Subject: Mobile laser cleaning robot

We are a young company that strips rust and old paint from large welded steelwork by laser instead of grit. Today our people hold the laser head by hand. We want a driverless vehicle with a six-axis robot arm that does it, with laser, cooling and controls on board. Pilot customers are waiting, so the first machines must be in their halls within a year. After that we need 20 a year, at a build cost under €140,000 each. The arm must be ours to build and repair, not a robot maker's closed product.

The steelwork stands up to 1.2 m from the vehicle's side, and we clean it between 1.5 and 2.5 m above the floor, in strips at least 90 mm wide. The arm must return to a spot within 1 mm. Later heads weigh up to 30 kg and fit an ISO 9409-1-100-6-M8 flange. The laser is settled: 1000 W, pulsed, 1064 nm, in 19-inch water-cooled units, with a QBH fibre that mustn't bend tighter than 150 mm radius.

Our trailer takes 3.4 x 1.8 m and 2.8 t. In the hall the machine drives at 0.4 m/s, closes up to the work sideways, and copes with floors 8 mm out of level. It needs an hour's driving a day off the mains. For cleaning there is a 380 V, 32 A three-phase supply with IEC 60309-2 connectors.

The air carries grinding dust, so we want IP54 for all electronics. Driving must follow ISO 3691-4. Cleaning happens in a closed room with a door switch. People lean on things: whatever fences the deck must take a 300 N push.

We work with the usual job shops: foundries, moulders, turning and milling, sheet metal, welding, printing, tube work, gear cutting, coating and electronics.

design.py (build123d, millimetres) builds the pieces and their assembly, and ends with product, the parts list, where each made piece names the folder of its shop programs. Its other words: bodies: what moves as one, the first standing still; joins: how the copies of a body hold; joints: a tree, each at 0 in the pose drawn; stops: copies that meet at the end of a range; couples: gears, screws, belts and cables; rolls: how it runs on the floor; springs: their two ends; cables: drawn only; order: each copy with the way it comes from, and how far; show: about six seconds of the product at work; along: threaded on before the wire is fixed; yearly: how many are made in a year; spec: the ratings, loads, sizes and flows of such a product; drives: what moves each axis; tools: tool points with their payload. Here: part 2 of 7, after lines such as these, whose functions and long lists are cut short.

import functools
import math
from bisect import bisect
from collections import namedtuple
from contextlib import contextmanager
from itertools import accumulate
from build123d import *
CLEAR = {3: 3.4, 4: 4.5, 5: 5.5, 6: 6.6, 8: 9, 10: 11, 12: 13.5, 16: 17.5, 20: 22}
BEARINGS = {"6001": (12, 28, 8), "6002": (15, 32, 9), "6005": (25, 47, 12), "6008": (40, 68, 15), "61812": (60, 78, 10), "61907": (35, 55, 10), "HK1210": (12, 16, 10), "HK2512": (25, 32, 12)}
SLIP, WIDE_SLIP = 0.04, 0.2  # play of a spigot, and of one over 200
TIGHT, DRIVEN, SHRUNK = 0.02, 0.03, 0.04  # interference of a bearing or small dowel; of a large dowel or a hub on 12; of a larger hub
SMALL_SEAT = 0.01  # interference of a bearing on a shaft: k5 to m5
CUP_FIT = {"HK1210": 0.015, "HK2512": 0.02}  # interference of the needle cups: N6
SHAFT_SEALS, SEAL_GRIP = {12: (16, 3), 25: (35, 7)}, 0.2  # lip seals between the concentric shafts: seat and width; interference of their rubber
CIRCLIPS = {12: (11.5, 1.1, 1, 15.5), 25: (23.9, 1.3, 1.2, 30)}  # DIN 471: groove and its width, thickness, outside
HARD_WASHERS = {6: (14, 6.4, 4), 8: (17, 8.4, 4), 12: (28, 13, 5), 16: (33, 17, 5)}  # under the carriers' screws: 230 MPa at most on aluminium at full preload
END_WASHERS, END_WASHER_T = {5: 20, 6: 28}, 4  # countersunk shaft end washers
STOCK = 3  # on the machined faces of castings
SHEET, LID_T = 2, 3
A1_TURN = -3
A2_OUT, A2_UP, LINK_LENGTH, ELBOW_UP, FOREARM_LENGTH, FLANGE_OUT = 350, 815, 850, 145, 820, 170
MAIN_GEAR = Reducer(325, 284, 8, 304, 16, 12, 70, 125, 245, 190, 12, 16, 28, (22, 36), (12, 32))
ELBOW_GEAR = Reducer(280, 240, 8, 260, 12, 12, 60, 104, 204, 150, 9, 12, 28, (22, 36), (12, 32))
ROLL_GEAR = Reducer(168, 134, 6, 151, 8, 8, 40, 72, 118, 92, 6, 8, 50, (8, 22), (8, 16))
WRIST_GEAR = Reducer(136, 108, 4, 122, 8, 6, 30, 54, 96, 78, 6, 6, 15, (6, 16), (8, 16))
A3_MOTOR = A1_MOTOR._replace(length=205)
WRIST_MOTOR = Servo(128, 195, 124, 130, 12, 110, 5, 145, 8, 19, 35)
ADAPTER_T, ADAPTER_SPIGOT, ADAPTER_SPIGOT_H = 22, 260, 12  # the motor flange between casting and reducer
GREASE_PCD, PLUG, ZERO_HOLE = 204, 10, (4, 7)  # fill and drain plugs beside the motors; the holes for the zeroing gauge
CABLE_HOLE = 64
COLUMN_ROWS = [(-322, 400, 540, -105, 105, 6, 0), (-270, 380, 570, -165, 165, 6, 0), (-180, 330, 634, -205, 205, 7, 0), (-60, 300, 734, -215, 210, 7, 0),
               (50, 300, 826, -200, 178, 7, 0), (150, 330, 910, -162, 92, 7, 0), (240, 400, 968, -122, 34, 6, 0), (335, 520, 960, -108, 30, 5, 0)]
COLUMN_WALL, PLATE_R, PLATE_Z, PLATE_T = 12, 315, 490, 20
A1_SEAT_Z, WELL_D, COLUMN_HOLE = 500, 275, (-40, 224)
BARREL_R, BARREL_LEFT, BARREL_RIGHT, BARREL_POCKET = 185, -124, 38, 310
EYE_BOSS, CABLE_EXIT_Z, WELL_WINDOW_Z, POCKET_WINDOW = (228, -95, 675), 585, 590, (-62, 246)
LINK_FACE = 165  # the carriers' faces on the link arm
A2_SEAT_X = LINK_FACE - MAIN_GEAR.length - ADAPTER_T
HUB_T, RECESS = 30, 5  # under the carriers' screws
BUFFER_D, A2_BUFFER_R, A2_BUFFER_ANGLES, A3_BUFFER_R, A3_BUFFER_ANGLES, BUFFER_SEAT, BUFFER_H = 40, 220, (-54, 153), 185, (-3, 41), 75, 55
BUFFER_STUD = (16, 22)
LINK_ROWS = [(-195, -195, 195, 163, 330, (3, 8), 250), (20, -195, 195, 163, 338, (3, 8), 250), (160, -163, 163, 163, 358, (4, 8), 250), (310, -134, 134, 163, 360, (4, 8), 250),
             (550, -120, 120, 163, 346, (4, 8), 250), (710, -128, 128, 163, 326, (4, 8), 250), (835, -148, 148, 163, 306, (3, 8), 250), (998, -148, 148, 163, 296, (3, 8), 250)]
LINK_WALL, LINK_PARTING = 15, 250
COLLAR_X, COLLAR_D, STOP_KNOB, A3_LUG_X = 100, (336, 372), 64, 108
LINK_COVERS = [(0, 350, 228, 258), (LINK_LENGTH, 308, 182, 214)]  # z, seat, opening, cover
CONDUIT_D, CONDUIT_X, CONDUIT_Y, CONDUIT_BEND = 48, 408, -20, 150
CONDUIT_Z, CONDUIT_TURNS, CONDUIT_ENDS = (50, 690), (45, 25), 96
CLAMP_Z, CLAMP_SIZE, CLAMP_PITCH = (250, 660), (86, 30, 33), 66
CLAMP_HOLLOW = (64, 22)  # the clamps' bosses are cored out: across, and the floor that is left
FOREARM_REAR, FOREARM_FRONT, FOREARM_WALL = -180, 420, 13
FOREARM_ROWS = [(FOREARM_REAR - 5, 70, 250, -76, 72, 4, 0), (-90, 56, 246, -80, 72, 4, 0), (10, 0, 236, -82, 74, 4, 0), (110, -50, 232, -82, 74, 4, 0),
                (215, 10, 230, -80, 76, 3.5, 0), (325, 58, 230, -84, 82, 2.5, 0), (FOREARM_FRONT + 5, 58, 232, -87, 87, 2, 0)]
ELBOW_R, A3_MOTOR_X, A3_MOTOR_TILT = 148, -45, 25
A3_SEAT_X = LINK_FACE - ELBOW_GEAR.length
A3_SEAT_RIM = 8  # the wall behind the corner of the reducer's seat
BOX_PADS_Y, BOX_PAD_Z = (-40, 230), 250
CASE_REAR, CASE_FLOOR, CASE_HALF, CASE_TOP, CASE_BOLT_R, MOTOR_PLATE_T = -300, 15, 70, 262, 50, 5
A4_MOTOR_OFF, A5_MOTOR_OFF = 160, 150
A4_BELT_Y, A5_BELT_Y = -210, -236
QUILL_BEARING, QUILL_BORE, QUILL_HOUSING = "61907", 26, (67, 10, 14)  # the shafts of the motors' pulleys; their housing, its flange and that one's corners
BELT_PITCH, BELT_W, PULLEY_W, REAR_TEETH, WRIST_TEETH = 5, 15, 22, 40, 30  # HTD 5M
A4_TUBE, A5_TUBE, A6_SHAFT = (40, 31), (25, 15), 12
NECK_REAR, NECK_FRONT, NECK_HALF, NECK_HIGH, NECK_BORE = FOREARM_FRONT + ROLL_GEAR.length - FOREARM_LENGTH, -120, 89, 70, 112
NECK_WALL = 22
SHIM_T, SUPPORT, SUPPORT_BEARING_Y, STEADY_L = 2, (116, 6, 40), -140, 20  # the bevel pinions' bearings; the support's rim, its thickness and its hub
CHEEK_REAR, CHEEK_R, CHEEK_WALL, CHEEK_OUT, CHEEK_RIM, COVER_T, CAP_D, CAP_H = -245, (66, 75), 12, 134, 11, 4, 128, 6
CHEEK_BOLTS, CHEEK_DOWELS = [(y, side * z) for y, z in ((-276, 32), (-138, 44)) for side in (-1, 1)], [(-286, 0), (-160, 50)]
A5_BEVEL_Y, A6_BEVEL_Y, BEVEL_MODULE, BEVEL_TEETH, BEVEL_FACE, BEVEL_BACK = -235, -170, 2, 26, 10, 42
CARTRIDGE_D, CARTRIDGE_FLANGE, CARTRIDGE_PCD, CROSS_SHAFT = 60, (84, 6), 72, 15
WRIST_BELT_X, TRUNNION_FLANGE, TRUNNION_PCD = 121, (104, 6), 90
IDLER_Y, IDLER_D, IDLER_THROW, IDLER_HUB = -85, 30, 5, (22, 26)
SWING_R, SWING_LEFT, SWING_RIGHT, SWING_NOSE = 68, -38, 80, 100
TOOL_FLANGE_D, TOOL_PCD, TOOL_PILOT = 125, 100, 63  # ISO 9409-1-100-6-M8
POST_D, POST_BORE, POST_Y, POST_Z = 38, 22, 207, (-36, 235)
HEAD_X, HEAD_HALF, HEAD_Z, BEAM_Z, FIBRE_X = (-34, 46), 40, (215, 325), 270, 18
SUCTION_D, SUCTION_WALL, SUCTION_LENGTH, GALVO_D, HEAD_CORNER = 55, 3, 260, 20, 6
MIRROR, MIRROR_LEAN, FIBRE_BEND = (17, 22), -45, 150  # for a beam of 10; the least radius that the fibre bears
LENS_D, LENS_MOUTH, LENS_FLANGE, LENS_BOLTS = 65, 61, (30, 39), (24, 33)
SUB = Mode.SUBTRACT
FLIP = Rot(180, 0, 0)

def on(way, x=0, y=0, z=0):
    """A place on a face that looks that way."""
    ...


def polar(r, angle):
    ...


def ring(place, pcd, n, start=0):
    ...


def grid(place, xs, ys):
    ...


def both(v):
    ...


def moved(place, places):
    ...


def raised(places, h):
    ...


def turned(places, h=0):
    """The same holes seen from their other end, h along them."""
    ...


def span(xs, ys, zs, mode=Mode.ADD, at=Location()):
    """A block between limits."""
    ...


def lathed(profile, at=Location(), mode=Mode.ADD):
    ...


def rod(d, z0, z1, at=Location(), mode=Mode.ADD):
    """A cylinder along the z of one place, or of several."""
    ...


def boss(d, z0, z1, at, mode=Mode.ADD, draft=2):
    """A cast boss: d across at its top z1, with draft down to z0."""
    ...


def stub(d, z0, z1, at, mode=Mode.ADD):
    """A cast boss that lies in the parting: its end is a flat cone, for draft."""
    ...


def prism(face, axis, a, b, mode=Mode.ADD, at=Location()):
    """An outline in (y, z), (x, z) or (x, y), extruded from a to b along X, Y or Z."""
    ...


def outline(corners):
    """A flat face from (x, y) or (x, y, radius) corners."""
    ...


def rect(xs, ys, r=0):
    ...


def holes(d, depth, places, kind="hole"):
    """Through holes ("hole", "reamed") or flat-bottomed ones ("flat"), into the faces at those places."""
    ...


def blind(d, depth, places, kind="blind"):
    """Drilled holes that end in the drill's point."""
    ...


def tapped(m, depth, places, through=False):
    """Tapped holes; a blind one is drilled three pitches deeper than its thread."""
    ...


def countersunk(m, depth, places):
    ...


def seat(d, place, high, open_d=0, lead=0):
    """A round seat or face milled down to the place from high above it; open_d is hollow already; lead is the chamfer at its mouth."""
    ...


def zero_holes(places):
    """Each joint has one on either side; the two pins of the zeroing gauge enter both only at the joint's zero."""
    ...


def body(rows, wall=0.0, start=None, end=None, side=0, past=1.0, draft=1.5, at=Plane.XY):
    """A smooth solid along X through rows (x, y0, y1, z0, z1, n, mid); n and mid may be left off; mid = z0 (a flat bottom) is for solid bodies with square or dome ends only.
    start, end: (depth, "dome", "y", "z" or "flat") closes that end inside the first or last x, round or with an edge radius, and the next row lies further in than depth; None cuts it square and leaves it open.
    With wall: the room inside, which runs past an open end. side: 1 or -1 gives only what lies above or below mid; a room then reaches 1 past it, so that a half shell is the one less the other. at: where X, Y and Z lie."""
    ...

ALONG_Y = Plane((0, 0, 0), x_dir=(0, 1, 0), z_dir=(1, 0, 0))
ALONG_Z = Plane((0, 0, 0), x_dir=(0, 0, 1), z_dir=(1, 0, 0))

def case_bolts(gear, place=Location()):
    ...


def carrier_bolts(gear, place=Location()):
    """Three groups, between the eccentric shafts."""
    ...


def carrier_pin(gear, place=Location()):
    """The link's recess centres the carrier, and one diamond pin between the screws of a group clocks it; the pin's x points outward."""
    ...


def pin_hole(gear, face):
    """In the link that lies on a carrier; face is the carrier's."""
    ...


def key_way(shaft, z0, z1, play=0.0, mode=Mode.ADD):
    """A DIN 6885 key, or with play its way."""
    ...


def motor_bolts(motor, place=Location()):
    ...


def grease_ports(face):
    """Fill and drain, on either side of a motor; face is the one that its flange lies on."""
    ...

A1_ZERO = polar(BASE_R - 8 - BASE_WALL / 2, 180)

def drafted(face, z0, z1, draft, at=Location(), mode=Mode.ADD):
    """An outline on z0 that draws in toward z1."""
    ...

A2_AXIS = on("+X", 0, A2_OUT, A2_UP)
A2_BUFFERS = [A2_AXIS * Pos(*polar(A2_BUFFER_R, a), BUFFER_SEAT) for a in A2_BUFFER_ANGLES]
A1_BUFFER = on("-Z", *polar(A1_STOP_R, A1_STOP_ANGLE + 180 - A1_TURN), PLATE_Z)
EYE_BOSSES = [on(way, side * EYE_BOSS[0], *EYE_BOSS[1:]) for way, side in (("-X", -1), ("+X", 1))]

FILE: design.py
@functools.cache
def column_casting():
    """The column's outside, and one core for its room, the motor well, the barrel's pocket and the underside."""
    r, under, ends = BARREL_R, PLATE_Z, dict(start=(14, "flat"), end=(24, "flat"), draft=2.5, at=ALONG_Y)
    with BuildPart() as column:
        add(body(COLUMN_ROWS, **ends))
        span(both(400), both(400), (200, under + 6), SUB)
        lathed([(0, under), (PLATE_R, under), (PLATE_R, under + PLATE_T - 8), (PLATE_R - 6, under + PLATE_T - 4), (0, under + PLATE_T + 8)])
        lathed([(0, BARREL_LEFT), (r - 14, BARREL_LEFT), (r - 9, BARREL_LEFT + 6), (r, 0), (r - 1.5, BARREL_RIGHT - 6), (r - 7, BARREL_RIGHT), (0, BARREL_RIGHT)], A2_AXIS)
        for a in A2_BUFFER_ANGLES:
            lug = outline([polar(176, a - 16), (*polar(250, a - 5.5), 16), (*polar(250, a + 5.5), 16), polar(176, a + 16)])
            drafted(lug, 0, BUFFER_SEAT + STOCK, 2, A2_AXIS)
            drafted(lug, 0, -12, 6, A2_AXIS)
        for place in EYE_BOSSES:
            boss(52, -EYE_BOSS[0], 0, place, draft=1)
    with BuildPart() as core:
        add(body(COLUMN_ROWS, COLUMN_WALL, **ends))
        span(both(400), both(400), (200, under + PLATE_T), SUB)
        prism(outline([(-225, under + 36, 14), (-60, under + 36, 14), (-60, under + 112, 14), (-225, under + 74, 14)]), "X", *both(260))  # the windows in the flanks
        lathed([(0, under), (194, under), (192, A1_SEAT_Z + 18), (172, A1_SEAT_Z + 36), (WELL_D / 2 + 10, A1_SEAT_Z + 40), (WELL_D / 2 + 10, 1100), (0, 1100)], mode=SUB)
        rod(BARREL_POCKET + 26, -300, 300, A2_AXIS, SUB)
        for place in EYE_BOSSES:
            rod(46, -50, 10, place, SUB)
        lathed([(0, under - 40), (PLATE_R, under - 40), (PLATE_R, under), (180, under), (178, A1_SEAT_Z - STOCK), (ADAPTER_SPIGOT / 2 - STOCK, A1_SEAT_Z - STOCK), (ADAPTER_SPIGOT / 2 - STOCK, A1_SEAT_Z + 16),
                (WELL_D / 2, A1_SEAT_Z + 30), (WELL_D / 2, 960), (0, 966)])
        lathed([(0, BARREL_LEFT - 50), (BARREL_POCKET / 2, BARREL_LEFT - 50), (BARREL_POCKET / 2 + 2, BARREL_LEFT), (BARREL_POCKET / 2, A2_SEAT_X - 40), (BARREL_POCKET / 2 - 6, A2_SEAT_X - 34),
                (ADAPTER_SPIGOT / 2 - STOCK, A2_SEAT_X - 34), (ADAPTER_SPIGOT / 2 - STOCK, A2_SEAT_X + STOCK), (MAIN_GEAR.d / 2 - 1, A2_SEAT_X + STOCK), (MAIN_GEAR.d / 2 - 1, BARREL_RIGHT), (MAIN_GEAR.d / 2 - 3, BARREL_RIGHT + 40), (0, BARREL_RIGHT + 40)], A2_AXIS)
        rod(70, 600, 760, Pos(*POCKET_WINDOW))  # cable ways between well, room and pocket
        rod(CABLE_HOLE, under - 1, under + PLATE_T + 1, Pos(*COLUMN_HOLE))
        rod(90, 60, 190, on("+Y", z=WELL_WINDOW_Z))
        boss(60, -20, 110, on("+X", 0, COLUMN_HOLE[1], CABLE_EXIT_Z), draft=1)
    return column.part, [core.part]


def make_column():
    outside, cores = column_casting()
    a1, a2 = on("-Z", z=A1_SEAT_Z), A2_AXIS * Pos(0, 0, A2_SEAT_X)
    with BuildPart() as column:
        add(outside)
        add(cores, mode=SUB)
        seat(MAIN_GEAR.d + 5, a1, STOCK, ADAPTER_SPIGOT - 2 * STOCK)
        seat(ADAPTER_SPIGOT, a1 * Pos(0, 0, -22), 22, ADAPTER_SPIGOT - 2 * STOCK, 1)
        tapped(12, 22, case_bolts(MAIN_GEAR, a1))
        seat(MAIN_GEAR.d + 3, a2, BUFFER_SEAT + STOCK - A2_SEAT_X, ADAPTER_SPIGOT - 2 * STOCK)
        seat(ADAPTER_SPIGOT, a2 * Pos(0, 0, -35), 35, ADAPTER_SPIGOT - 2 * STOCK, 1)
        tapped(12, 22, case_bolts(MAIN_GEAR, a2))
        for place in A2_BUFFERS:
            seat(BUFFER_D + 12, place, STOCK)
        tapped(BUFFER_STUD[0], BUFFER_STUD[1] + 3, A2_BUFFERS)
        tapped(BUFFER_STUD[0], PLATE_T, [A1_BUFFER], through=True)
        holes(ZERO_HOLE[0], PLATE_T, [Rot(0, 0, -A1_TURN) * on("-Z", *A1_ZERO, PLATE_Z)], "reamed")
        zero_holes([on("+Y", 20, A2_OUT + BARREL_R, A2_UP)])
        tapped(16, 24, EYE_BOSSES)
    return column.part


# ---------------------------------------------------------------- link arm, about A2
LINK_HUBS = [(on("+X"), MAIN_GEAR), (on("+X", z=LINK_LENGTH), ELBOW_GEAR)]
CLAMP_SEATS = [on("+X", CONDUIT_X - CLAMP_SIZE[2], CONDUIT_Y, z) for z in CLAMP_Z]


def link_cover_screws(k, place=Location()):
    return ring(place, (LINK_COVERS[k][2] + LINK_COVERS[k][3]) / 2, 4, 45)


@functools.cache
def link_casting():
    ends = dict(start=(195, "z"), end=(148, "z"), draft=3, at=ALONG_Z)
    face = LINK_FACE - RECESS
    with BuildPart() as link:
        add(body(LINK_ROWS, **ends))
        boss(COLLAR_D[1], -215, -COLLAR_X, on("-X"), draft=1.5)
        boss(COLLAR_D[0], COLLAR_X, face, on("+X"), SUB)
        boss(250, -215, -face, on("-X", z=LINK_LENGTH), draft=4)
        for z, x in ((A2_BUFFER_R - 21, COLLAR_X + 2), (LINK_LENGTH - A3_BUFFER_R, A3_LUG_X)):  # the stops' lugs
            drafted(rect(both(20), (-z - 27, -z + 27), 12), -182, -x, 1.5, on("-X"))
        boss(STOP_KNOB, -182, -COLLAR_X, on("-X", z=A2_BUFFER_R))
        for z, x, opening, cover in LINK_COVERS:
            boss(cover, LINK_PARTING + 10, x + STOCK, on("+X", z=z), draft=4)
        for place in CLAMP_SEATS:
            boss(92, -70, STOCK, place, draft=6)
    with BuildPart() as core:
        add(body(LINK_ROWS, LINK_WALL, **ends))
        for place in CLAMP_SEATS:
            boss(CLAMP_HOLLOW[0], -90, -CLAMP_HOLLOW[1], place, draft=6)
        for (hub, gear), (z, x, opening, cover) in zip(LINK_HUBS, LINK_COVERS):
            boss(gear.carrier + 16, 100, LINK_FACE + HUB_T + 2, hub, SUB, 10)
            rod(cover, x - 22, x + 10, hub, SUB)
            lathed([(0, face - 40), (42, face - 40), (45, face), (45, LINK_FACE + HUB_T + 8), (opening / 2, x - 70), (opening / 2, x + STOCK), (opening / 2 - 2, x + 40), (0, x + 40)], hub)
    return link.part, [core.part]


def make_link_arm():
    outside, cores = link_casting()
    with BuildPart() as link:
        add(outside)
        add(cores, mode=SUB)
        for k, ((hub, gear), (z, x, opening, cover)) in enumerate(zip(LINK_HUBS, LINK_COVERS)):
            inside = carrier_bolts(gear, hub * Pos(0, 0, LINK_FACE + HUB_T))
            seat(gear.carrier + WIDE_SLIP, hub * Pos(0, 0, LINK_FACE) * FLIP, RECESS, 88, 1)
            holes(HARD_WASHERS[gear.out_m][0] + 1, 2, raised(inside, 2), "flat")
            holes(CLEAR[gear.out_m], HUB_T, inside)
            pin_hole(gear, hub * Pos(0, 0, LINK_FACE))
            seat(cover + 4, hub * Pos(0, 0, x), 18, opening - 4)
            tapped(6, 11, link_cover_screws(k, hub * Pos(0, 0, x)))
        for place in CLAMP_SEATS:
            seat(98, place, STOCK)
            tapped(6, 14, grid(place, both(CLAMP_PITCH / 2), [0]))
        zero_holes([on("+Y", COLLAR_X + 15, COLLAR_D[1] / 2 + 1), on("-Z", COLLAR_X + 25, 0, LINK_LENGTH - A3_BUFFER_R - 26)])
    return link.part


def make_link_cover(k):
    with BuildPart() as cover:
        rod(LINK_COVERS[k][3], 0, LID_T)
        holes(CLEAR[6], LID_T, link_cover_screws(k, Pos(0, 0, LID_T)))
    return cover.part


def conduit_path():
    """Corners (y, z) of the conduit's centre line, from the shoulder up."""
    (z0, z1), (low, high) = CONDUIT_Z, CONDUIT_TURNS
    reach = [CONDUIT_BEND * math.tan(math.radians(a / 2)) for a in CONDUIT_TURNS]
    a, b = (CONDUIT_Y, z0 - reach[0]), (CONDUIT_Y, z1 + reach[1])
    down, up = polar(reach[0] + CONDUIT_ENDS, low - 90), polar(reach[1] + CONDUIT_ENDS, 90 + high)
    return [(a[0] + down[0], a[1] + down[1]), a, b, (b[0] + up[0], b[1] + up[1])]


def make_conduit():
    with BuildPart() as conduit:
        with BuildLine(Plane.YZ) as path:
            FilletPolyline(*conduit_path(), radius=CONDUIT_BEND)
        with BuildSketch(Plane(path.line @ 0, z_dir=path.line % 0)):
            Circle(CONDUIT_D / 2)
            Circle(CONDUIT_D / 2 - SHEET, mode=SUB)
        sweep()
    return conduit.part


def make_conduit_ball():
    """The flared mouth that lets the cables swing at the elbow."""
    with BuildPart() as ball:
        Sphere(37)
        rod(CONDUIT_D, -40, 0, mode=SUB)
        Sphere(CONDUIT_D / 2 - 1, mode=SUB)
        lathed([(0, 0), (CONDUIT_D / 2 - 2, 0), (29, 40), (0, 40)], Rot(-22, 0, 0), SUB)
    return ball.part


def make_tube_clamp():
    """One half of a DIN 3015 clamp."""
    long, wide, high = CLAMP_SIZE
    with BuildPart() as half:
        prism(outline([(-long / 2, 0), (long / 2, 0), (long / 2, high - 0.4), (-long / 2, high - 0.4)]), "Y", *both(wide / 2))
        rod(CONDUIT_D, -wide, wide, on("+Y", z=high), SUB)
        rod(CLEAR[6], 0, high, grid(Location(), both(CLAMP_PITCH / 2), [0]), SUB)
    return half.part


# ---------------------------------------------------------------- forearm, about A3
A3_UNIT = on("+X", A3_SEAT_X)
A3_MOTOR_PLACE = on("+X", A3_MOTOR_X) * Rot(0, 0, 180 - A3_MOTOR_TILT)
A3_BUFFERS = [on("+X") * Pos(*polar(A3_BUFFER_R, a), BUFFER_SEAT + 3) for a in A3_BUFFER_ANGLES]
ROLL_AXIS = on("+Y", z=ELBOW_UP)
A4_UNIT = ROLL_AXIS * Pos(0, 0, FOREARM_FRONT)
CASE_BOLTS = ring(on("-Y", 0, FOREARM_REAR, ELBOW_UP), 2 * CASE_BOLT_R, 4)
CASE_DOWELS = [on("-Y", 0, FOREARM_REAR, ELBOW_UP) * Pos(*polar(CASE_BOLT_R, a)) for a in (45, 225)]
BOX_PADS = [on("+Z", 0, y, BOX_PAD_Z) for y in BOX_PADS_Y]
BELT_TAKE_UP = 3  # the A4 and A5 motors slide each way with their pulleys' housings, on through bolts, to slacken or tighten the belts
SET_SCREW_Z, COUPLING_SCREWS_Z = 26, (46, 15)  # from the motors' flanges
COUPLING_PORTS = [on("+Z", 0, CASE_REAR - MOTOR_PLATE_T + z, CASE_TOP) for z in COUPLING_SCREWS_Z]  # for the key of the A6 coupling's set screws
BELT_PORT_D, BELT_PORT_Y = 40, -222  # under each motor's pulley, to guide the belt on and gauge its tension
WRIST_MOTOR_SPOTS = {"A4": (-A4_MOTOR_OFF, ELBOW_UP), "A5": (0, ELBOW_UP - A5_MOTOR_OFF), "A6": (0, ELBOW_UP)}
MOTOR_PLATE_DOWELS = [Pos(-A4_MOTOR_OFF / 2, ELBOW_UP + CASE_HALF - 14), Pos(CASE_HALF - 14, ELBOW_UP - A5_MOTOR_OFF / 2)]
BELT_PORTS = [on("-Z", x, BELT_PORT_Y, z - CASE_HALF) for x, z in (WRIST_MOTOR_SPOTS["A4"], WRIST_MOTOR_SPOTS["A5"])]


@functools.cache
def forearm_casting():
    left, right, r, (y0, y1) = A3_MOTOR_X - STOCK, A3_SEAT_X + STOCK, ELBOW_R, (FOREARM_REAR - STOCK - 1, FOREARM_FRONT + STOCK + 1)
    with BuildPart() as forearm:
        add(body(FOREARM_ROWS, draft=2.5, at=ALONG_Y))
        prism(outline([(-100, y0 + 2), (0, y0), (100, y0 + 2), (100, y1 - 2), (0, y1), (-100, y1 - 2)]), "Z", *both(300), Mode.INTERSECT)
        lathed([(0, left), (r - 14, left), (r - 2, left + 12), (r, 0), (r - 2, right), (0, right)], on("+X"))
        for place in A3_BUFFERS:
            boss(42, -BUFFER_SEAT - 3, STOCK, place, draft=1.5)
        for place in BOX_PADS:
            stub(76, -40, STOCK, place)
        lug = outline([polar(r - 20, 205), (*polar(238, 230), 12), (*polar(238, 244), 12), polar(r - 20, 266)])  # the lug of the zeroing gauge
        drafted(lug, 0, 50, 3, on("+X"))
        drafted(lug, 0, -30, 3, on("+X"))
        drafted(outline([(*polar(r + 6, 221), 8), (*polar(222, 233), 5), (*polar(222, 241), 5), (*polar(r + 6, 251), 8)]), 50, 2, 3, on("+X"), SUB)
    with BuildPart() as core:
        add(body(FOREARM_ROWS, FOREARM_WALL, draft=2.5, at=ALONG_Y))
        rod(2 * r - 6, -200, 200, on("+X"), SUB)
        rod(2 * (r + A3_SEAT_RIM), A3_SEAT_X - A3_SEAT_RIM, 200, on("+X"), SUB)
        span(both(200), (-300, FOREARM_REAR + 26), (0, 300), SUB)
        span(both(200), (FOREARM_FRONT - 26, 500), (0, 300), SUB)
        for place in BOX_PADS:
            rod(70, -34, 10, place, SUB)
        for place in A3_BUFFERS:
            rod(38, -40, 10, place, SUB)
        rod(58, FOREARM_REAR - 43, FOREARM_FRONT - 30, ROLL_AXIS)
        rod(110, FOREARM_FRONT - 30, FOREARM_FRONT + 43, ROLL_AXIS)
        lathed([(0, left - 60), (52, left - 60), (54, left), (54, left + 26), (96, left + 26), (108, left + 38), (108, right - 16), (114, right - 10), (114, right + 12), (112, right + 45), (0, right + 45)], on("+X"))
    return forearm.part, [core.part]


def make_forearm():
    outside, cores = forearm_casting()
    rear, motor = on("-Y", 0, FOREARM_REAR, ELBOW_UP), A3_MOTOR_PLACE * FLIP
    with BuildPart() as forearm:
        add(outside)
        add(cores, mode=SUB)
        seat(ELBOW_GEAR.d + 16, A3_UNIT, 22, 224)
        seat(ELBOW_GEAR.spigot, A3_UNIT * Pos(0, 0, -9), 9, 224, 1)
        tapped(12, 23, case_bolts(ELBOW_GEAR, A3_UNIT))
        for place in A3_BUFFERS:
            seat(56, place, 6)
        tapped(BUFFER_STUD[0], BUFFER_STUD[1] + 3, A3_BUFFERS)
        seat(244, motor, 40, 104)
        seat(A3_MOTOR.pilot, motor * Pos(0, 0, -24), 24, 104, 1)
        tapped(12, 20, motor_bolts(A3_MOTOR, motor))
        tapped(PLUG, 36, grease_ports(motor), through=True)
        zero_holes([on("-Z", 30, 0, -ELBOW_R), on("+Z", 0, FOREARM_FRONT - 15, FOREARM_ROWS[-1][2])])
        seat(196, A4_UNIT, STOCK + 1, 108)
        seat(ROLL_GEAR.spigot, A4_UNIT * Pos(0, 0, -7), 7, 108, 1)
        tapped(8, 18, case_bolts(ROLL_GEAR, A4_UNIT))
        seat(230, rear, STOCK + 1, 56)
        seat(BEARINGS["6008"][1] - TIGHT, rear * Pos(0, 0, -15), 15, 56, 0.5)
        tapped(10, 18, CASE_BOLTS)
        blind(8 - TIGHT, 14, CASE_DOWELS, "reamed blind")
        for place in BOX_PADS:
            seat(80, place, 6)
            tapped(8, 18, grid(place, both(20), [0]))
    return forearm.part


def belt_case_outline():
    h, left, low = CASE_HALF, -A4_MOTOR_OFF - CASE_HALF, ELBOW_UP - A5_MOTOR_OFF - CASE_HALF
    return outline([(left, ELBOW_UP - h, 14), (-h, ELBOW_UP - h, 10), (-h, low, 14), (h, low, 14), (h, CASE_TOP, 55), (-h + 10, CASE_TOP, 45), (-h - 12, ELBOW_UP + h, 12), (left, ELBOW_UP + h, 14)])


@functools.cache
def belt_case_casting():
    """An L-shaped trough for the two rear belts."""
    w, at, rear = 42, on("-Y"), STOCK - CASE_REAR
    left, low, deep = -A4_MOTOR_OFF - w, ELBOW_UP - A5_MOTOR_OFF - w, -FOREARM_REAR + CASE_FLOOR + 2
    room = outline([(left, ELBOW_UP - w, 36), (-w, ELBOW_UP - w, 8), (-w, low, 36), (w, low, 36), (w, CASE_TOP - 18, 36), (6 - w, CASE_TOP - 18, 30), (6 - w, ELBOW_UP + w, 8), (left, ELBOW_UP + w, 36)])
    with BuildPart() as case:
        drafted(belt_case_outline(), rear, -FOREARM_REAR - STOCK, 1.2, at)
    with BuildPart() as core:
        drafted(room, rear, deep, 1.5, at)
        drafted(room, rear, rear + 30, 3, at)
        boss(122, -rear, -deep, ROLL_AXIS, draft=0.5)
    return case.part, [core.part]


def make_belt_case():
    outside, cores = belt_case_casting()
    floor, rear = raised(CASE_BOLTS, CASE_FLOOR), on("-Y", 0, CASE_REAR)
    with BuildPart() as case:
        add(outside)
        add(cores, mode=SUB)
        span(both(300), (CASE_REAR, FOREARM_REAR), both(300), Mode.INTERSECT)
        seat(60, on("+Y", 0, FOREARM_REAR - CASE_FLOOR - 3, ELBOW_UP), CASE_FLOOR + 3)
        holes(19, 2, raised(floor, 2), "flat")
        holes(CLEAR[10], CASE_FLOOR, floor)
        holes(8, CASE_FLOOR + 2, turned(CASE_DOWELS), "reamed")
        tapped(8, 18, motor_bolts(WRIST_MOTOR, rear * Pos(*WRIST_MOTOR_SPOTS["A6"])))
        blind(8 - TIGHT, 13, moved(rear, MOTOR_PLATE_DOWELS), "reamed blind")
        for axis in ("A4", "A5"):
            holes(WRIST_MOTOR.m + 2 * BELT_TAKE_UP, FOREARM_REAR - CASE_REAR, motor_bolts(WRIST_MOTOR, rear * Pos(*WRIST_MOTOR_SPOTS[axis])))
        holes(BELT_PORT_D, 42, BELT_PORTS, "flat")
        tapped(10, 24, COUPLING_PORTS, through=True)
    return case.part


def make_motor_plate():
    """Dowelled to the belt case; its bored seat centres the A6 motor on the inner shaft."""
    top = Pos(0, 0, MOTOR_PLATE_T)
    with BuildPart() as plate:
        prism(belt_case_outline(), "Z", 0, MOTOR_PLATE_T)
        r = QUILL_HOUSING[0] / 2 + 0.5
        for axis, along in (("A4", 0), ("A5", 90)):
            prism(rect(both(r + BELT_TAKE_UP), both(r), r), "Z", 0, MOTOR_PLATE_T, SUB, Pos(*WRIST_MOTOR_SPOTS[axis]) * Rot(0, 0, along))
            holes(WRIST_MOTOR.m + 2 * BELT_TAKE_UP, MOTOR_PLATE_T, motor_bolts(WRIST_MOTOR, top * Pos(*WRIST_MOTOR_SPOTS[axis])))
        seat(WRIST_MOTOR.pilot, Pos(*WRIST_MOTOR_SPOTS["A6"], -0.5), MOTOR_PLATE_T + 0.5, 0, 0.5)
        holes(8, MOTOR_PLATE_T, moved(top, MOTOR_PLATE_DOWELS), "reamed")
        holes(CLEAR[8], MOTOR_PLATE_T, motor_bolts(WRIST_MOTOR, top * Pos(*WRIST_MOTOR_SPOTS["A6"])))
    return plate.part


def make_blanking_plug():
    r = BELT_PORT_D / 2
    with BuildPart() as cup:
        lathed([(0, -14), (r - 1, -14), (r, -13), (r, -3), (r - 2, -3), (r - 2, -12), (0, -12)])
    return cup.part


# ---------------------------------------------------------------- the wrist's transmission
def pitch_radius(teeth):
    return teeth * BELT_PITCH / (2 * math.pi)


COUPLING_D, BELLOWS_Z, SET_SCREW_L = 36, (22, 38), 8


def pulley_rim(teeth, flanged=True):
    """The teeth and flanges of an HTD 5M pulley, about z = 0."""
    r, step, face = pitch_radius(teeth), 360 / teeth, PULLEY_W / 2 - 2
    groove = [(-1.9, -0.6), (-1.1, -2.75), (1.1, -2.75), (1.9, -0.6)]
    prism(outline([polar(r + h, k * step + math.degrees(s / r)) for k in range(teeth) for s, h in groove]), "Z", -face, face)
    if flanged:
        rod(2 * r + 4, 0, 2, [Pos(0, 0, face), Pos(0, 0, -face - 2)])


def set_screw_place(z):
    """Opposite the key of a wrist motor, z from its flange."""
    return on("-X", -WRIST_MOTOR.shaft / 2 - SET_SCREW_L, 0, z)


# The pulleys of A4 and A5 each run on a quill in two bearings, in a housing on the motor's pilot: the motor's shaft gives torque only. z = 0 is the motor's flange.
QUILL_FACE_Y, PULLEY_HUB = CASE_REAR - MOTOR_PLATE_T - QUILL_HOUSING[1], PULLEY_W / 2 + 1
BELT_OUT = {"A4": A4_BELT_Y - QUILL_FACE_Y, "A5": A5_BELT_Y - QUILL_FACE_Y}


def quill_bearings(axis):
    return WRIST_MOTOR.pilot_h + 2, BELT_OUT[axis] - PULLEY_HUB - BEARINGS[QUILL_BEARING][2]


def quill_profile(axis):
    """A collar between the two bearings, and the pulley's seat right beyond the second."""
    (d, _, wide), (a, b) = BEARINGS[QUILL_BEARING], quill_bearings(axis)
    r, bore, step, top = d / 2, WRIST_MOTOR.shaft / 2, WRIST_MOTOR.shaft_l + 3, BELT_OUT[axis] + PULLEY_W / 2 - 2
    return [(bore + 0.5, a), (r - 0.5, a), (r, a + 0.5), (r, a + wide), (r + 2.5, a + wide), (r + 2.5, b), (r, b), (r, top - 0.5), (r - 0.5, top),
            (QUILL_BORE / 2, top), (QUILL_BORE / 2, step), (bore, step), (bore, a + 0.5)]


def make_quill(axis):
    (d, _, wide), (a, b) = BEARINGS[QUILL_BEARING], quill_bearings(axis)
    with BuildPart() as quill:
        lathed(quill_profile(axis))
        for z0, z1 in ((a + 0.5, a + wide), (b, b + wide)):
            lathed([(d / 2 - 1, z0), ((d + SMALL_SEAT) / 2, z0), ((d + SMALL_SEAT) / 2, z1), (d / 2 - 1, z1)])
        key_way(WRIST_MOTOR.shaft, a, b, 0.3, SUB)
        tapped(6, SET_SCREW_L + 4, raised([set_screw_place(SET_SCREW_Z)], 2.5), through=True)
    return quill.part


def quill_housing_profile(axis):
    (d, flange, _), (_, outside, wide), (a, b) = QUILL_HOUSING, BEARINGS[QUILL_BEARING], quill_bearings(axis)
    pilot, floor, rim, bore, top = WRIST_MOTOR.pilot / 2, WRIST_MOTOR.pilot_h + 0.5, WRIST_MOTOR.pcd / 2 + 12.5, (outside - TIGHT) / 2, b + wide
    return [(rim, 0), (rim, flange), (d / 2, flange), (d / 2, top - 1), (d / 2 - 1, top), (bore + 0.5, top), (bore, top - 0.5), (bore, b), (bore - 2.5, b),
            (bore - 2.5, a + wide), (bore, a + wide), (bore, floor + 0.5), (bore + 0.5, floor), (pilot, floor), (pilot, 0.5), (pilot + 0.5, 0)]


def quill_flange(out=0):
    return rect(*[both(WRIST_MOTOR.side / 2 + out)] * 2, QUILL_HOUSING[2] + out)


def make_quill_housing(axis):
    d, flange, _ = QUILL_HOUSING
    with BuildPart() as housing:
        lathed(quill_housing_profile(axis))
        prism(quill_flange(), "Z", 0, BELT_OUT[axis], Mode.INTERSECT)
        holes(CLEAR[WRIST_MOTOR.m], flange, motor_bolts(WRIST_MOTOR, FLIP))
        holes(8, 10, [on("-X", -d / 2, 0, SET_SCREW_Z)])  # for the quill's set screw
    return housing.part


def make_motor_pulley():
    """Shrunk on its quill. It has no flanges, so that it slides into the belt."""
    d = BEARINGS[QUILL_BEARING][0]
    with BuildPart() as pulley:
        pulley_rim(REAR_TEETH, flanged=False)
        rod(d + 5, -PULLEY_HUB, 0)
        rod(d - SHRUNK, *both(PULLEY_W), mode=SUB)
    return pulley.part


def make_tube_pulley(bore):
    """Shrunk on warm, flush with its tube's end; the middle tube's has two threads for a puller."""
    with BuildPart() as pulley:
        pulley_rim(REAR_TEETH)
        rod(bore - SHRUNK, *both(PULLEY_W), mode=SUB)
        if bore == A5_TUBE[0]:
            rod(5, *both(PULLEY_W), ring(Location(), bore + 16, 2), SUB)
    return pulley.part


def make_wrist_pulley():
    """Keyed, and held by an end washer, so that it comes off with its belt."""
    top, hub = PULLEY_W / 2, CARTRIDGE_OUT - WRIST_BELT_X
    with BuildPart() as pulley:
        pulley_rim(WRIST_TEETH)
        rod(CROSS_SHAFT + 5, hub, 0)
        rod(CROSS_SHAFT, hub, top, mode=SUB)
        key_way(CROSS_SHAFT, hub, top, -0.2, SUB)
        rod(END_WASHERS[5] + 2, top - END_WASHER_T, top, mode=SUB)
    return pulley.part

IDLER = Pos(IDLER_Y, pitch_radius(WRIST_TEETH) + 1.2 + IDLER_D / 2, NECK_HALF + CHEEK_WALL)
IDLER_SCREW = Pos(0, -IDLER_THROW)


def make_idler_hub():
    """Turned about its screw, it brings the roller up to 10 into the belt's back."""
    d, high = IDLER_HUB
    with BuildPart() as hub:
        rod(d, 0, high)
        rod(CLEAR[6], 0, high, IDLER_SCREW, SUB)
    return hub.part


def make_idler_roller():
    middle = WRIST_BELT_X - CARTRIDGE_FACE
    with BuildPart() as roller:
        rod(IDLER_D, middle - 9, middle + 9)
        rod(IDLER_HUB[0] + SLIP, middle - 9, middle + 9, mode=SUB)
    return roller.part


def make_belt(teeth, centres):
    """A toothed belt round two equal pulleys, at the origin and along +x."""
    r, arc = pitch_radius(teeth), teeth * BELT_PITCH / 2

    def along(s, h):
        s %= 2 * (centres + arc)
        side, s = divmod(s, centres + arc)
        x, y = (s - centres / 2, -r - h) if s < centres else (centres / 2 + (r + h) * math.sin((s - centres) / r), -(r + h) * math.cos((s - centres) / r))
        return centres / 2 + x * (1 - 2 * side), y * (1 - 2 * side)

    tooth = [(-1.6, -0.58), (-0.9, -2.4), (0.9, -2.4), (1.6, -0.58)]
    with BuildPart() as belt:
        prism(rect((-r - 1.2, centres + r + 1.2), both(r + 1.2), r + 1.2), "Z", *both(BELT_W / 2))
        prism(outline([along(k * BELT_PITCH + s, h) for k in range(teeth + 2 * centres // BELT_PITCH) for s, h in tooth]), "Z", *both(BELT_W / 2), SUB)
    return belt.part


def make_bevel_gear(bore):
    """A mitre gear with its apex at the origin, its hub toward +z and a tooth on +x."""
    m, cone = BEVEL_MODULE, BEVEL_MODULE * BEVEL_TEETH / math.sqrt(2)
    at = lambda along, h: ((along + h * along / cone) / math.sqrt(2), (along - h * along / cone) / math.sqrt(2))
    flank = [(-1.25 * m, 0.95 * m), (0, 0.74 * m), (m, 0.27 * m)]
    tooth = [(at(cone, h), side * half) for side, points in ((-1, flank), (1, flank[::-1])) for h, half in points]
    corners = [polar(r / z, 360 * k / BEVEL_TEETH + math.degrees(s / r)) for k in range(BEVEL_TEETH) for (r, z), s in tooth]
    heel, toe = at(cone, -2.5 * m), at(cone - BEVEL_FACE, -2 * m)
    with BuildPart() as gear:
        add(Solid.make_loft([Wire.make_polygon([(x * z, y * z, z) for x, y in corners]) for z in (10, BEVEL_BACK + 2)], ruled=True))
        lathed([(bore / 2, toe[1]), toe, at(cone - BEVEL_FACE, 2 * m), at(cone, 2 * m), heel, (bore / 2 + 5, heel[1]), (bore / 2 + 5, BEVEL_BACK - 2), (bore / 2 + 2.5, BEVEL_BACK - 2),
                (bore / 2 + 2.5, BEVEL_BACK), (bore / 2, BEVEL_BACK)], mode=Mode.INTERSECT)
    return gear.part


A4_TUBE_Y = (A4_BELT_Y - PULLEY_W / 2, FOREARM_FRONT + ROLL_GEAR.gears[1] - 2)
A5_TUBE_Y = (A5_BELT_Y - PULLEY_W / 2, FOREARM_LENGTH + A6_BEVEL_Y - BEVEL_BACK - 4)
A6_SHAFT_Y = (CASE_REAR - MOTOR_PLATE_T + WRIST_MOTOR.shaft_l + 1, FOREARM_LENGTH + SUPPORT_BEARING_Y + BEARINGS["6001"][2] + 4)
A5_BEARING_Y = A5_BEVEL_Y - BEVEL_BACK - SHIM_T - BEARINGS["6005"][2]
A5_SEAL_Y = A5_TUBE_Y[1] - SHAFT_SEALS[A6_SHAFT][1]  # in the front needle cup's seat, toward the bevel room
STEADY_Y, SHAFT_FLAT, LEAD_IN = sum(A5_TUBE_Y) / 2, 0.4, 0.3
# Each long shaft: outside, bore, ends, its ball bearing, its needle cups (clear of the shrunk hubs), and its circlips (the face that bears, and the side of it that they lie on)
LongShaft = namedtuple("LongShaft", "d bore ends bearing cups clips")
LONG_SHAFTS = {
    "A4 tube": LongShaft(*A4_TUBE, A4_TUBE_Y, ("6008", FOREARM_REAR), [("HK2512", A4_TUBE_Y[0] + PULLEY_W + 3)], []),
    "A5 tube": LongShaft(*A5_TUBE, A5_TUBE_Y, ("6005", FOREARM_LENGTH + A5_BEARING_Y), [("HK1210", A5_TUBE_Y[0] + PULLEY_W + 3), ("HK1210", A5_SEAL_Y - BEARINGS["HK1210"][2])],
                         [(FOREARM_LENGTH + A5_BEARING_Y, -1)]),
    "A6 shaft": LongShaft(A6_SHAFT, 0, A6_SHAFT_Y, ("6001", FOREARM_LENGTH + SUPPORT_BEARING_Y), [],
                          [(FOREARM_LENGTH + y, side) for y, side in ((A6_BEVEL_Y - BEVEL_BACK, -1), (SUPPORT_BEARING_Y, -1), (SUPPORT_BEARING_Y + BEARINGS["6001"][2], 1))]),
}
A6_FLAT_Y = (A6_SHAFT_Y[0] + 4, A6_SHAFT_Y[0] + 16)
COUPLING_SCREWS = [on("-X", SHAFT_FLAT - A6_SHAFT / 2 - SET_SCREW_L, 0, COUPLING_SCREWS_Z[0]), set_screw_place(COUPLING_SCREWS_Z[1])]


def cup_seats(shaft):
    """(diameter, from, to), each open to the nearer end."""
    y0, y1 = shaft.ends
    return [(BEARINGS[size][1] - CUP_FIT[size], *((y0, y + BEARINGS[size][2]) if y < (y0 + y1) / 2 else (y, y1))) for size, y in shaft.cups]


def clip_grooves(shaft):
    return [(CIRCLIPS[shaft.d][0], *sorted((y, y + side * CIRCLIPS[shaft.d][1]))) for y, side in shaft.clips]


def make_long_shaft(name):
    shaft = LONG_SHAFTS[name]
    r, inside, (y0, y1), (size, y) = shaft.d / 2, shaft.bore / 2, shaft.ends, shaft.bearing
    with BuildPart() as bar:
        lathed([(inside, y0), (r - LEAD_IN, y0), (r, y0 + 4 * LEAD_IN), (r, y), (r + SMALL_SEAT / 2, y), (r + SMALL_SEAT / 2, y + BEARINGS[size][2]), (r, y + BEARINGS[size][2]),
                (r, y1 - 4 * LEAD_IN), (r - LEAD_IN, y1), (inside, y1)])
        for d, a, b in cup_seats(shaft):
            rod(d, a, b, mode=SUB)
        for d, a, b in clip_grooves(shaft):
            lathed([(d / 2, a), (r + 1, a), (r + 1, b), (d / 2, b)], mode=SUB)
        if not inside:
            span(both(r), (-r, SHAFT_FLAT - r), A6_FLAT_Y, SUB)
    return bar.part


def make_coupling():
    """One hub is keyed and set on the A6 motor, whose flange lies at z = 0, and one is set on the inner shaft's flat.
    The bellows between them takes 0.2 of offset, and the forearm's growth as it warms; its wall is drawn thick"""
    (low, high), r, top = BELLOWS_Z, COUPLING_D / 2, WRIST_MOTOR.shaft_l + 20
    folds = [(r - 3.5 + 3 * (k % 2), low + k * (high - low) / 8) for k in range(9)]
    with BuildPart() as coupling:
        rod(COUPLING_D, WRIST_MOTOR.pilot_h + 2, low)
        rod(COUPLING_D, high, top)
        lathed(folds + [(radius - 1, z) for radius, z in folds[::-1]])
        rod(WRIST_MOTOR.shaft, 0, low, mode=SUB)
        key_way(WRIST_MOTOR.shaft, 0, low, 0.3, SUB)
        rod(A6_SHAFT + TIGHT, high, top, mode=SUB)
        rod(6, -SET_SCREW_L - 2, r, COUPLING_SCREWS, SUB)
    return coupling.part


BEARING_SPACER = (BEARINGS["6005"][1] + 2.8, 41, A5_BEARING_Y - NECK_REAR)  # between the 6005's outer ring and the A4 carrier: it takes the A5 pinion's thrust


def support_profile():
    """The disc in the wrist housing's mouth that carries the inner shaft just past its pinion; z runs along the wrist."""
    (rim, thick, hub), (_, outside, wide), y = SUPPORT, BEARINGS["6001"], SUPPORT_BEARING_Y
    r, bore = rim / 2 - SLIP, (outside - TIGHT) / 2
    return [(bore - 3, y - 3), (hub / 2, y - 3), (hub / 2, NECK_FRONT - thick), (r - 0.5, NECK_FRONT - thick), (r, NECK_FRONT - thick + 0.5), (r, NECK_FRONT),
            (bore + 1, NECK_FRONT), (bore + 1, y + wide + 1), (bore, y + wide), (bore, y), (bore - 3, y)]


def make_shaft_support():
    with BuildPart() as support:
        lathed(support_profile())
    return support.part


CARTRIDGE_FACE = NECK_HALF + CHEEK_WALL
CARTRIDGE_OUT = CARTRIDGE_FACE + CARTRIDGE_FLANGE[1]
CARTRIDGE_BEARINGS = (BEVEL_BACK, CARTRIDGE_OUT - BEARINGS["6002"][2])


def cartridge_screws(place=Location()):
    return ring(place, CARTRIDGE_PCD, 4, 45)


def cartridge_profile(face=CARTRIDGE_FACE, out=CARTRIDGE_OUT, bearings=CARTRIDGE_BEARINGS):
    """A bevel shaft's sleeve, along z from the pair's apex, with a bearing seat at each end."""
    r, bore, flange, (a, b), wide = (CARTRIDGE_D - SLIP) / 2, (BEARINGS["6002"][1] - TIGHT) / 2, CARTRIDGE_FLANGE[0] / 2, bearings, BEARINGS["6002"][2]
    return [(bore + 0.5, a), (r - 1, a), (r, a + 1), (r, face), (flange, face), (flange, out), (bore + 0.5, out), (bore, out - 0.5), (bore, b),
            (bore - 2.5, b), (bore - 2.5, a + wide), (bore, a + wide), (bore, a + 0.5)]


INPUT_OUT = SWING_NOSE - WRIST_GEAR.spigot_h
INPUT_FACE, INPUT_BEARINGS = INPUT_OUT - CARTRIDGE_FLANGE[1], (BEVEL_BACK, INPUT_OUT - BEARINGS["6002"][2] - 2)


def make_input_sleeve():
    """Carries the A6 reducer's input shaft right behind its bevel gear; the reducer's spigot clamps its flange."""
    with BuildPart() as sleeve:
        lathed(cartridge_profile(INPUT_FACE, INPUT_OUT, INPUT_BEARINGS))
    return sleeve.part


def make_cartridge():
    with BuildPart() as sleeve:
        lathed(cartridge_profile())
        holes(CLEAR[5], CARTRIDGE_FLANGE[1], cartridge_screws(Pos(0, 0, CARTRIDGE_OUT)))
    return sleeve.part


def trunnion_screws(place=Location()):
    return ring(place * Pos(0, 0, SWING_RIGHT + TRUNNION_FLANGE[1]), TRUNNION_PCD, 4, 45)


def trunnion_profile():
    """The swing housing's right journal, with the cartridge's bore for the shaft that crosses A5."""
    sleeve, (journal, spigot, deep), flange = cartridge_profile(), BEARINGS["61812"], TRUNNION_FLANGE[0] / 2
    r, spigot, face, top = (journal + TIGHT) / 2, (spigot - SLIP) / 2, SWING_RIGHT, SWING_RIGHT + TRUNNION_FLANGE[1]
    return [*sleeve[:3], (sleeve[2][0], face - deep + 1), (spigot - 0.5, face - deep + 1), (spigot, face - deep + 1.5), (spigot, face), (flange, face), (flange, top),
            (r + 2.5, top), (r + 2.5, NECK_HALF), (r, NECK_HALF), (r, CARTRIDGE_OUT - 1), (r - 1, CARTRIDGE_OUT), *sleeve[6:]]


def make_trunnion():
    with BuildPart() as trunnion:
        lathed(trunnion_profile())
        countersunk(5, TRUNNION_FLANGE[1], trunnion_screws())
    return trunnion.part


SHAFT_END = WRIST_BELT_X + PULLEY_W / 2 - END_WASHER_T - 0.5
KEY, KEY_DEPTH = (5, 16), 3  # DIN 6885 A 5 x 5 x 16
KEY_SEAT = on("+X", CROSS_SHAFT / 2 - KEY_DEPTH, 0, CARTRIDGE_OUT + 2 + KEY[1] / 2)


def cross_shaft_profile():
    """A collar between the two bearings, the bevel gear's seat below it and the pulley's above."""
    r, a, b, low, high = CROSS_SHAFT / 2, 22, SHAFT_END, CARTRIDGE_BEARINGS[0] + BEARINGS["6002"][2], CARTRIDGE_BEARINGS[1]
    return [(0, a), (r - 0.5, a), (r, a + 0.5), (r, low), (r + 1.5, low), (r + 1.5, high), (r, high), (r, b - 0.5), (r - 0.5, b), (0, b)]


def key_shape(at=Location(), mode=Mode.ADD):
    wide, long = KEY
    prism(rect(both(wide / 2), both(long / 2), wide / 2), "Z", 0, wide, mode, at)


def make_parallel_key():
    with BuildPart() as key:
        key_shape()
    return key.part


def make_cross_shaft():
    with BuildPart() as shaft:
        lathed(cross_shaft_profile())
        for z in CARTRIDGE_BEARINGS:
            rod(CROSS_SHAFT + SMALL_SEAT, z, z + BEARINGS["6002"][2])
        tapped(5, 14, [Pos(0, 0, SHAFT_END)])
        key_shape(KEY_SEAT, SUB)
    return shaft.part


# ---------------------------------------------------------------- wrist, about its centre
CARTRIDGES = {"A5 cross": on("-X", 0, A5_BEVEL_Y), "A6 cross": on("+X", 0, A6_BEVEL_Y), "A6 pivot": on("+X")}
A5_UNIT, A6_UNIT = on("-X", SWING_LEFT), on("+Y", 0, SWING_NOSE)
NECK_LID_GRID = both(58), both(38)
NECK_LID_SCREWS = grid(on("+Y", 0, NECK_FRONT), *NECK_LID_GRID)
NECK_PORTS = [on(way, 0, -205, side * (NECK_HIGH + 1)) for way, side in (("+Z", 1), ("-Z", -1))]  # fill and drain of the bevel rooms
SWING_PORTS = [on(way, 8, 0, side * (SWING_R + 1)) for way, side in (("+Z", 1), ("-Z", -1))]


@functools.cache
def wrist_housing_casting():
    rear, at = NECK_REAR - RECESS + 2 - STOCK, on("+Y")
    with BuildPart() as housing:
        drafted(rect(both(NECK_HALF + 5.5), both(NECK_HIGH + 2), 16), NECK_FRONT + STOCK, NECK_REAR + 30, 1.05, at)
        boss(134, -NECK_REAR - 31, -rear, on("-Y"), draft=2)
    with BuildPart() as core:
        floor, hub = NECK_REAR + NECK_WALL + 2, A5_BEVEL_Y - BEVEL_BACK + 2
        lathed([(0, rear - 30), (19, rear - 30), (20, rear), (20, hub), (31, hub), (34, floor), (NECK_BORE / 2 - 2, floor), (NECK_BORE / 2, floor + 6), (NECK_BORE / 2, NECK_FRONT + STOCK), (NECK_BORE / 2 - 2, NECK_FRONT + 45), (0, NECK_FRONT + 45)], at)
    return housing.part, [core.part]


def make_wrist_housing():
    outside, cores = wrist_housing_casting()
    rear, inside = on("-Y", 0, NECK_REAR), carrier_bolts(ROLL_GEAR, on("+Y", 0, NECK_REAR + NECK_WALL))
    with BuildPart() as housing:
        add(outside)
        add(cores, mode=SUB)
        seat(140, rear * Pos(0, 0, 3), STOCK, 38)
        seat(ROLL_GEAR.carrier + SLIP, rear, 3, 38, 0.5)
        _, outside_d, wide = BEARINGS["6005"]
        seat(BEARING_SPACER[0] + 0.2, on("-Y", 0, A5_BEARING_Y), A5_BEARING_Y - NECK_REAR, 38)
        seat(outside_d - TIGHT, on("-Y", 0, A5_BEARING_Y + wide), wide, 38, 0.5)
        seat(244, on("+Y", 0, NECK_FRONT), 2 * STOCK, NECK_BORE)
        seat(SUPPORT[0], on("+Y", 0, NECK_FRONT - SUPPORT[1]), SUPPORT[1], NECK_BORE - 4, 0.5)
        pin_hole(ROLL_GEAR, on("+Y", 0, NECK_REAR))
        tapped(PLUG, 17, NECK_PORTS, through=True)
        zero_holes([on("+Z", 0, NECK_REAR + 43, NECK_HIGH)])
        holes(HARD_WASHERS[8][0] + 1, 8, raised(inside, 8), "flat")
        holes(CLEAR[8], NECK_WALL, inside)
        tapped(5, 11, NECK_LID_SCREWS)
        for side, way, y in ((-1, "-X", A5_BEVEL_Y), (1, "+X", A6_BEVEL_Y)):
            seat(240, on(way, side * NECK_HALF, (NECK_REAR + 30 + NECK_FRONT) / 2), 6)
            seat(CARTRIDGE_D, on(way, side * 45, y), NECK_HALF - 45, 0, 0.5)
            tapped(10, 21, [on(way, side * NECK_HALF, *spot) for spot in CHEEK_BOLTS])
            blind(8 - TIGHT, 14, [on(way) * Pos(*spot, NECK_HALF) for spot in CHEEK_DOWELS], "reamed blind")
    return housing.part


def make_wrist_lid():
    with BuildPart() as lid:
        prism(rect(both(68), both(62), 14), "Z", 0, LID_T)
        holes(CLEAR[5], LID_T, grid(Pos(0, 0, LID_T), *NECK_LID_GRID))
    return lid.part


def cheek_outline(inset=0):
    """(y, z): round the A5 axis and round the rear pulley."""
    (small, large), lean = (r - inset for r in CHEEK_R), math.degrees(math.asin((CHEEK_R[1] - CHEEK_R[0]) / -CHEEK_REAR))
    a, b = Vector(CHEEK_REAR) + Vector(*polar(small, 90 + lean)), Vector(*polar(large, 90 + lean))
    a2, b2 = Vector(a.X, -a.Y), Vector(b.X, -b.Y)
    return Face(Wire([Edge.make_line(a2, b2), Edge.make_three_point_arc(b2, (large, 0), b), Edge.make_line(b, a), Edge.make_three_point_arc(a, (CHEEK_REAR - small, 0), a2)]))


def cover_screws(place):
    rim = cheek_outline(CHEEK_RIM / 2)
    top = max(rim.edges().filter_by(GeomType.LINE), key=lambda e: e.center().Y)
    return [place * Pos(p.X, side * p.Y) for p in (top @ 0.12, top @ 0.5, top @ 0.88) for side in both(1)] + grid(place, (CHEEK_REAR - CHEEK_R[0] + CHEEK_RIM / 2, CHEEK_R[1] - CHEEK_RIM / 2), [0])


def make_cheek(left):
    """A side of the fork, lying with its belt pocket up: x runs along the wrist, z out from its middle."""
    floor, y = Pos(0, 0, CARTRIDGE_FACE), A5_BEVEL_Y if left else A6_BEVEL_Y
    with BuildPart() as cheek:
        prism(cheek_outline(), "Z", NECK_HALF, CHEEK_OUT)
        prism(cheek_outline(CHEEK_RIM), "Z", CARTRIDGE_FACE, CHEEK_OUT, SUB)
        seat(CARTRIDGE_D, Pos(y, 0, NECK_HALF - 6), CHEEK_WALL + 6, 0, 0.5)
        tapped(5, CHEEK_WALL, cartridge_screws(floor * Pos(y, 0)), through=True)
        if left:
            face = SWING_LEFT - WRIST_GEAR.length
            seat(WRIST_GEAR.carrier + SLIP, on("-Z", z=-face), -face - NECK_HALF, 0, 0.5)
            holes(CLEAR[6], CARTRIDGE_FACE + face, carrier_bolts(WRIST_GEAR, floor))
            holes(WRIST_GEAR.dowel[0] - TIGHT, CARTRIDGE_FACE + face, [carrier_pin(WRIST_GEAR, floor)], "reamed")
            seat(BEARINGS["6002"][1] - TIGHT, Pos(0, 0, NECK_HALF + 1), CHEEK_WALL - 1, 0, 0.5)
        else:
            bore, outside, wide = BEARINGS["61812"]
            seat(bore + 10, Pos(0, 0, NECK_HALF - 6), CHEEK_WALL + 6)
            seat(outside - TIGHT, on("-Z", z=NECK_HALF + wide), wide, bore + 10, 0.5)
            zero_holes([on("+Y", 0, CHEEK_R[1], NECK_HALF + CHEEK_WALL / 2)])
        holes(CLEAR[10], CHEEK_WALL, [floor * Pos(*spot) for spot in CHEEK_BOLTS])
        holes(8, CHEEK_WALL, [floor * Pos(*spot) for spot in CHEEK_DOWELS], "reamed")
        tapped(6, CHEEK_WALL, [IDLER * IDLER_SCREW], through=True)
        tapped(5, 10, cover_screws(Pos(0, 0, CHEEK_OUT)))
    return cheek.part


def make_cheek_cover():
    with BuildPart() as cover:
        prism(cheek_outline(), "Z", 0, COVER_T)
        rod(CAP_D, COVER_T, COVER_T + CAP_H)
        holes(CLEAR[5], COVER_T, cover_screws(Pos(0, 0, COVER_T)))
    return cover.part


@functools.cache
def swing_housing_casting():
    left, right, nose, r = SWING_LEFT - STOCK, SWING_RIGHT + STOCK, SWING_NOSE + STOCK, SWING_R
    with BuildPart() as housing:
        lathed([(0, left), (r, left), (r + 1, 0), (r - 1, 40), (r - 16, right), (0, right)], on("+X"))
        lathed([(0, 20), (36, 20), (r, 68), (r, nose + 2), (0, nose + 2)], on("+Y"))
        prism(outline([(-80, nose), (0, nose + 2), (80, nose), (80, nose + 9), (-80, nose + 9)]), "Z", *both(80), SUB)
    with BuildPart() as core:
        lathed([(0, left - 35), (31, left - 35), (33, 0), (31, right + 35), (0, right + 35)], on("+X"))
        stub(CARTRIDGE_D - 3.5, 0, nose + 35, on("+Y"))
    return housing.part, [core.part]


def make_swing_housing():
    outside, cores = swing_housing_casting()
    right = on("+X", SWING_RIGHT)
    with BuildPart() as housing:
        add(outside)
        add(cores, mode=SUB)
        seat(2 * SWING_R + 4, A5_UNIT, 36, 60)
        seat(2 * SWING_R + 4, A6_UNIT, 2 * STOCK, 54)
        for unit in (A5_UNIT, A6_UNIT):
            seat(WRIST_GEAR.spigot, unit * Pos(0, 0, -4.5), 4.5, 54, 0.5)
            tapped(6, 12, case_bolts(WRIST_GEAR, unit))
        seat(CARTRIDGE_FLANGE[0] + 1, on("+Y", 0, INPUT_FACE), CARTRIDGE_FLANGE[1], 54)
        seat(CARTRIDGE_D, on("+Y", 0, BEVEL_BACK - 3), INPUT_FACE - BEVEL_BACK + 3, 54, 0.5)
        tapped(PLUG, 38, SWING_PORTS, through=True)
        zero_holes([on("+Z", 30, 0, SWING_R), on("+Z", 0, SWING_NOSE - 15, SWING_R)])
        seat(112, right, STOCK, 60)
        seat(BEARINGS["61812"][1], right * Pos(0, 0, -10), 10, 60, 0.5)
        tapped(5, 12, raised(trunnion_screws(on("+X")), -TRUNNION_FLANGE[1]))
    return housing.part


FLANGE_T, TOOL_DOWEL = FLANGE_OUT - SWING_NOSE - WRIST_GEAR.length, Pos(0, -TOOL_PCD / 2)


def tool_flange_profile():
    """z = 0 lies on the carrier; the face is ISO 9409-1-100-6-M8."""
    r, carrier, pilot = TOOL_FLANGE_D / 2, (WRIST_GEAR.carrier + SLIP) / 2, TOOL_PILOT / 2
    return [(12, 0), (carrier, 0), (carrier, -2.5), (carrier + 0.5, -3), (r, -3), (r, FLANGE_T - 1), (r - 1, FLANGE_T), (pilot + 0.5, FLANGE_T), (pilot, FLANGE_T - 0.5), (pilot, FLANGE_T - 6), (12, FLANGE_T - 6)]


def tool_bolts(place):
    return [place * Pos(*polar(TOOL_PCD / 2, a)) for a in range(0, 360, 60)]


def make_tool_flange():
    face = Pos(0, 0, FLANGE_T)
    with BuildPart() as flange:
        lathed(tool_flange_profile())
        holes(11, 6.5, carrier_bolts(WRIST_GEAR, face), "flat")
        holes(CLEAR[6], FLANGE_T, carrier_bolts(WRIST_GEAR, face))
        holes(WRIST_GEAR.dowel[0] - TIGHT, FLANGE_T, [carrier_pin(WRIST_GEAR, face)], "reamed")
        zero_holes([on("-Y", 0, -TOOL_FLANGE_D / 2, 1)])
        tapped(8, 10, tool_bolts(face))
        blind(8 - TIGHT, 9, [face * TOOL_DOWEL], "reamed blind")
    return flange.part


# ---------------------------------------------------------------- cleaning head, about the wrist's centre
MOUNT_T, MOUNT_BOSS = 12, (72, 64)
HEAD_Y = (POST_Y - HEAD_HALF, POST_Y + HEAD_HALF)
LENS = on("+Y", 0, HEAD_Y[1], BEAM_Z)
COLLIMATOR = on("+Z", FIBRE_X, POST_Y, HEAD_Z[1])
GALVOS = [on(way, x, POST_Y, BEAM_Z) * Rot(0, 0, MIRROR_LEAN) for way, x in (("+Y", FIBRE_X), ("+Z", 0))]  # the first turns the beam from -z to -x, the second from -x to +y
GALVO_SCREWS = [on("+X", HEAD_X[1], POST_Y - 30, BEAM_Z), on("+Y", 0, HEAD_Y[1], BEAM_Z - 30)]
SUCTION_SCREWS = grid(on("-X", HEAD_X[0], POST_Y, BEAM_Z), both(25), [0])
RANGE_SENSOR = on("+X", HEAD_X[1], POST_Y + 8, BEAM_Z + 22)
POST_SCREW, POST_SCREW_SUNK, MOUNT_SCREWS = on("-Y", 0, HEAD_Y[0], HEAD_Z[0] + 10), 3, both(18)
AIR_NIPPLE, LENS_SCREWS = on("+X", LENS_D / 2 + 12, 0, 30), grid(Location(), *map(both, LENS_BOLTS))


def tool_mount_profile():
    r, pilot, (d, high) = TOOL_FLANGE_D / 2, (TOOL_PILOT - SLIP) / 2, MOUNT_BOSS
    return [(0, -5), (pilot - 0.5, -5), (pilot, -4.5), (pilot, 0), (r, 0), (r, MOUNT_T), (d / 2, MOUNT_T), (d / 2, high - 2), (d / 2 - 2, high), (0, high)]


def make_tool_mount():
    post = POST_Y - FLANGE_OUT
    with BuildPart() as mount:
        lathed(tool_mount_profile())
        holes(CLEAR[8], MOUNT_T, tool_bolts(Pos(0, 0, MOUNT_T)))
        holes(8, MOUNT_T, [Pos(0, 0, MOUNT_T) * TOOL_DOWEL], "reamed")
        holes(POST_D + 0.2, MOUNT_BOSS[0], [on("+Y", 0, MOUNT_BOSS[0] / 2, post)], "flat")
        holes(CLEAR[6], MOUNT_BOSS[1] - post - 10, grid(Pos(0, 0, MOUNT_BOSS[1]), [0], MOUNT_SCREWS))
    return mount.part


def make_post():
    with BuildPart() as post:
        rod(POST_D, *POST_Z)
        rod(POST_BORE, *POST_Z, mode=SUB)
        tapped(6, 10, [*grid(on("+Y", 0, POST_D / 2), [0], MOUNT_SCREWS), on("-Y", 0, -POST_D / 2, HEAD_Z[0] + 10)], through=True)
    return post.part


def head_outline():
    return rect(HEAD_X, HEAD_Y, HEAD_CORNER)
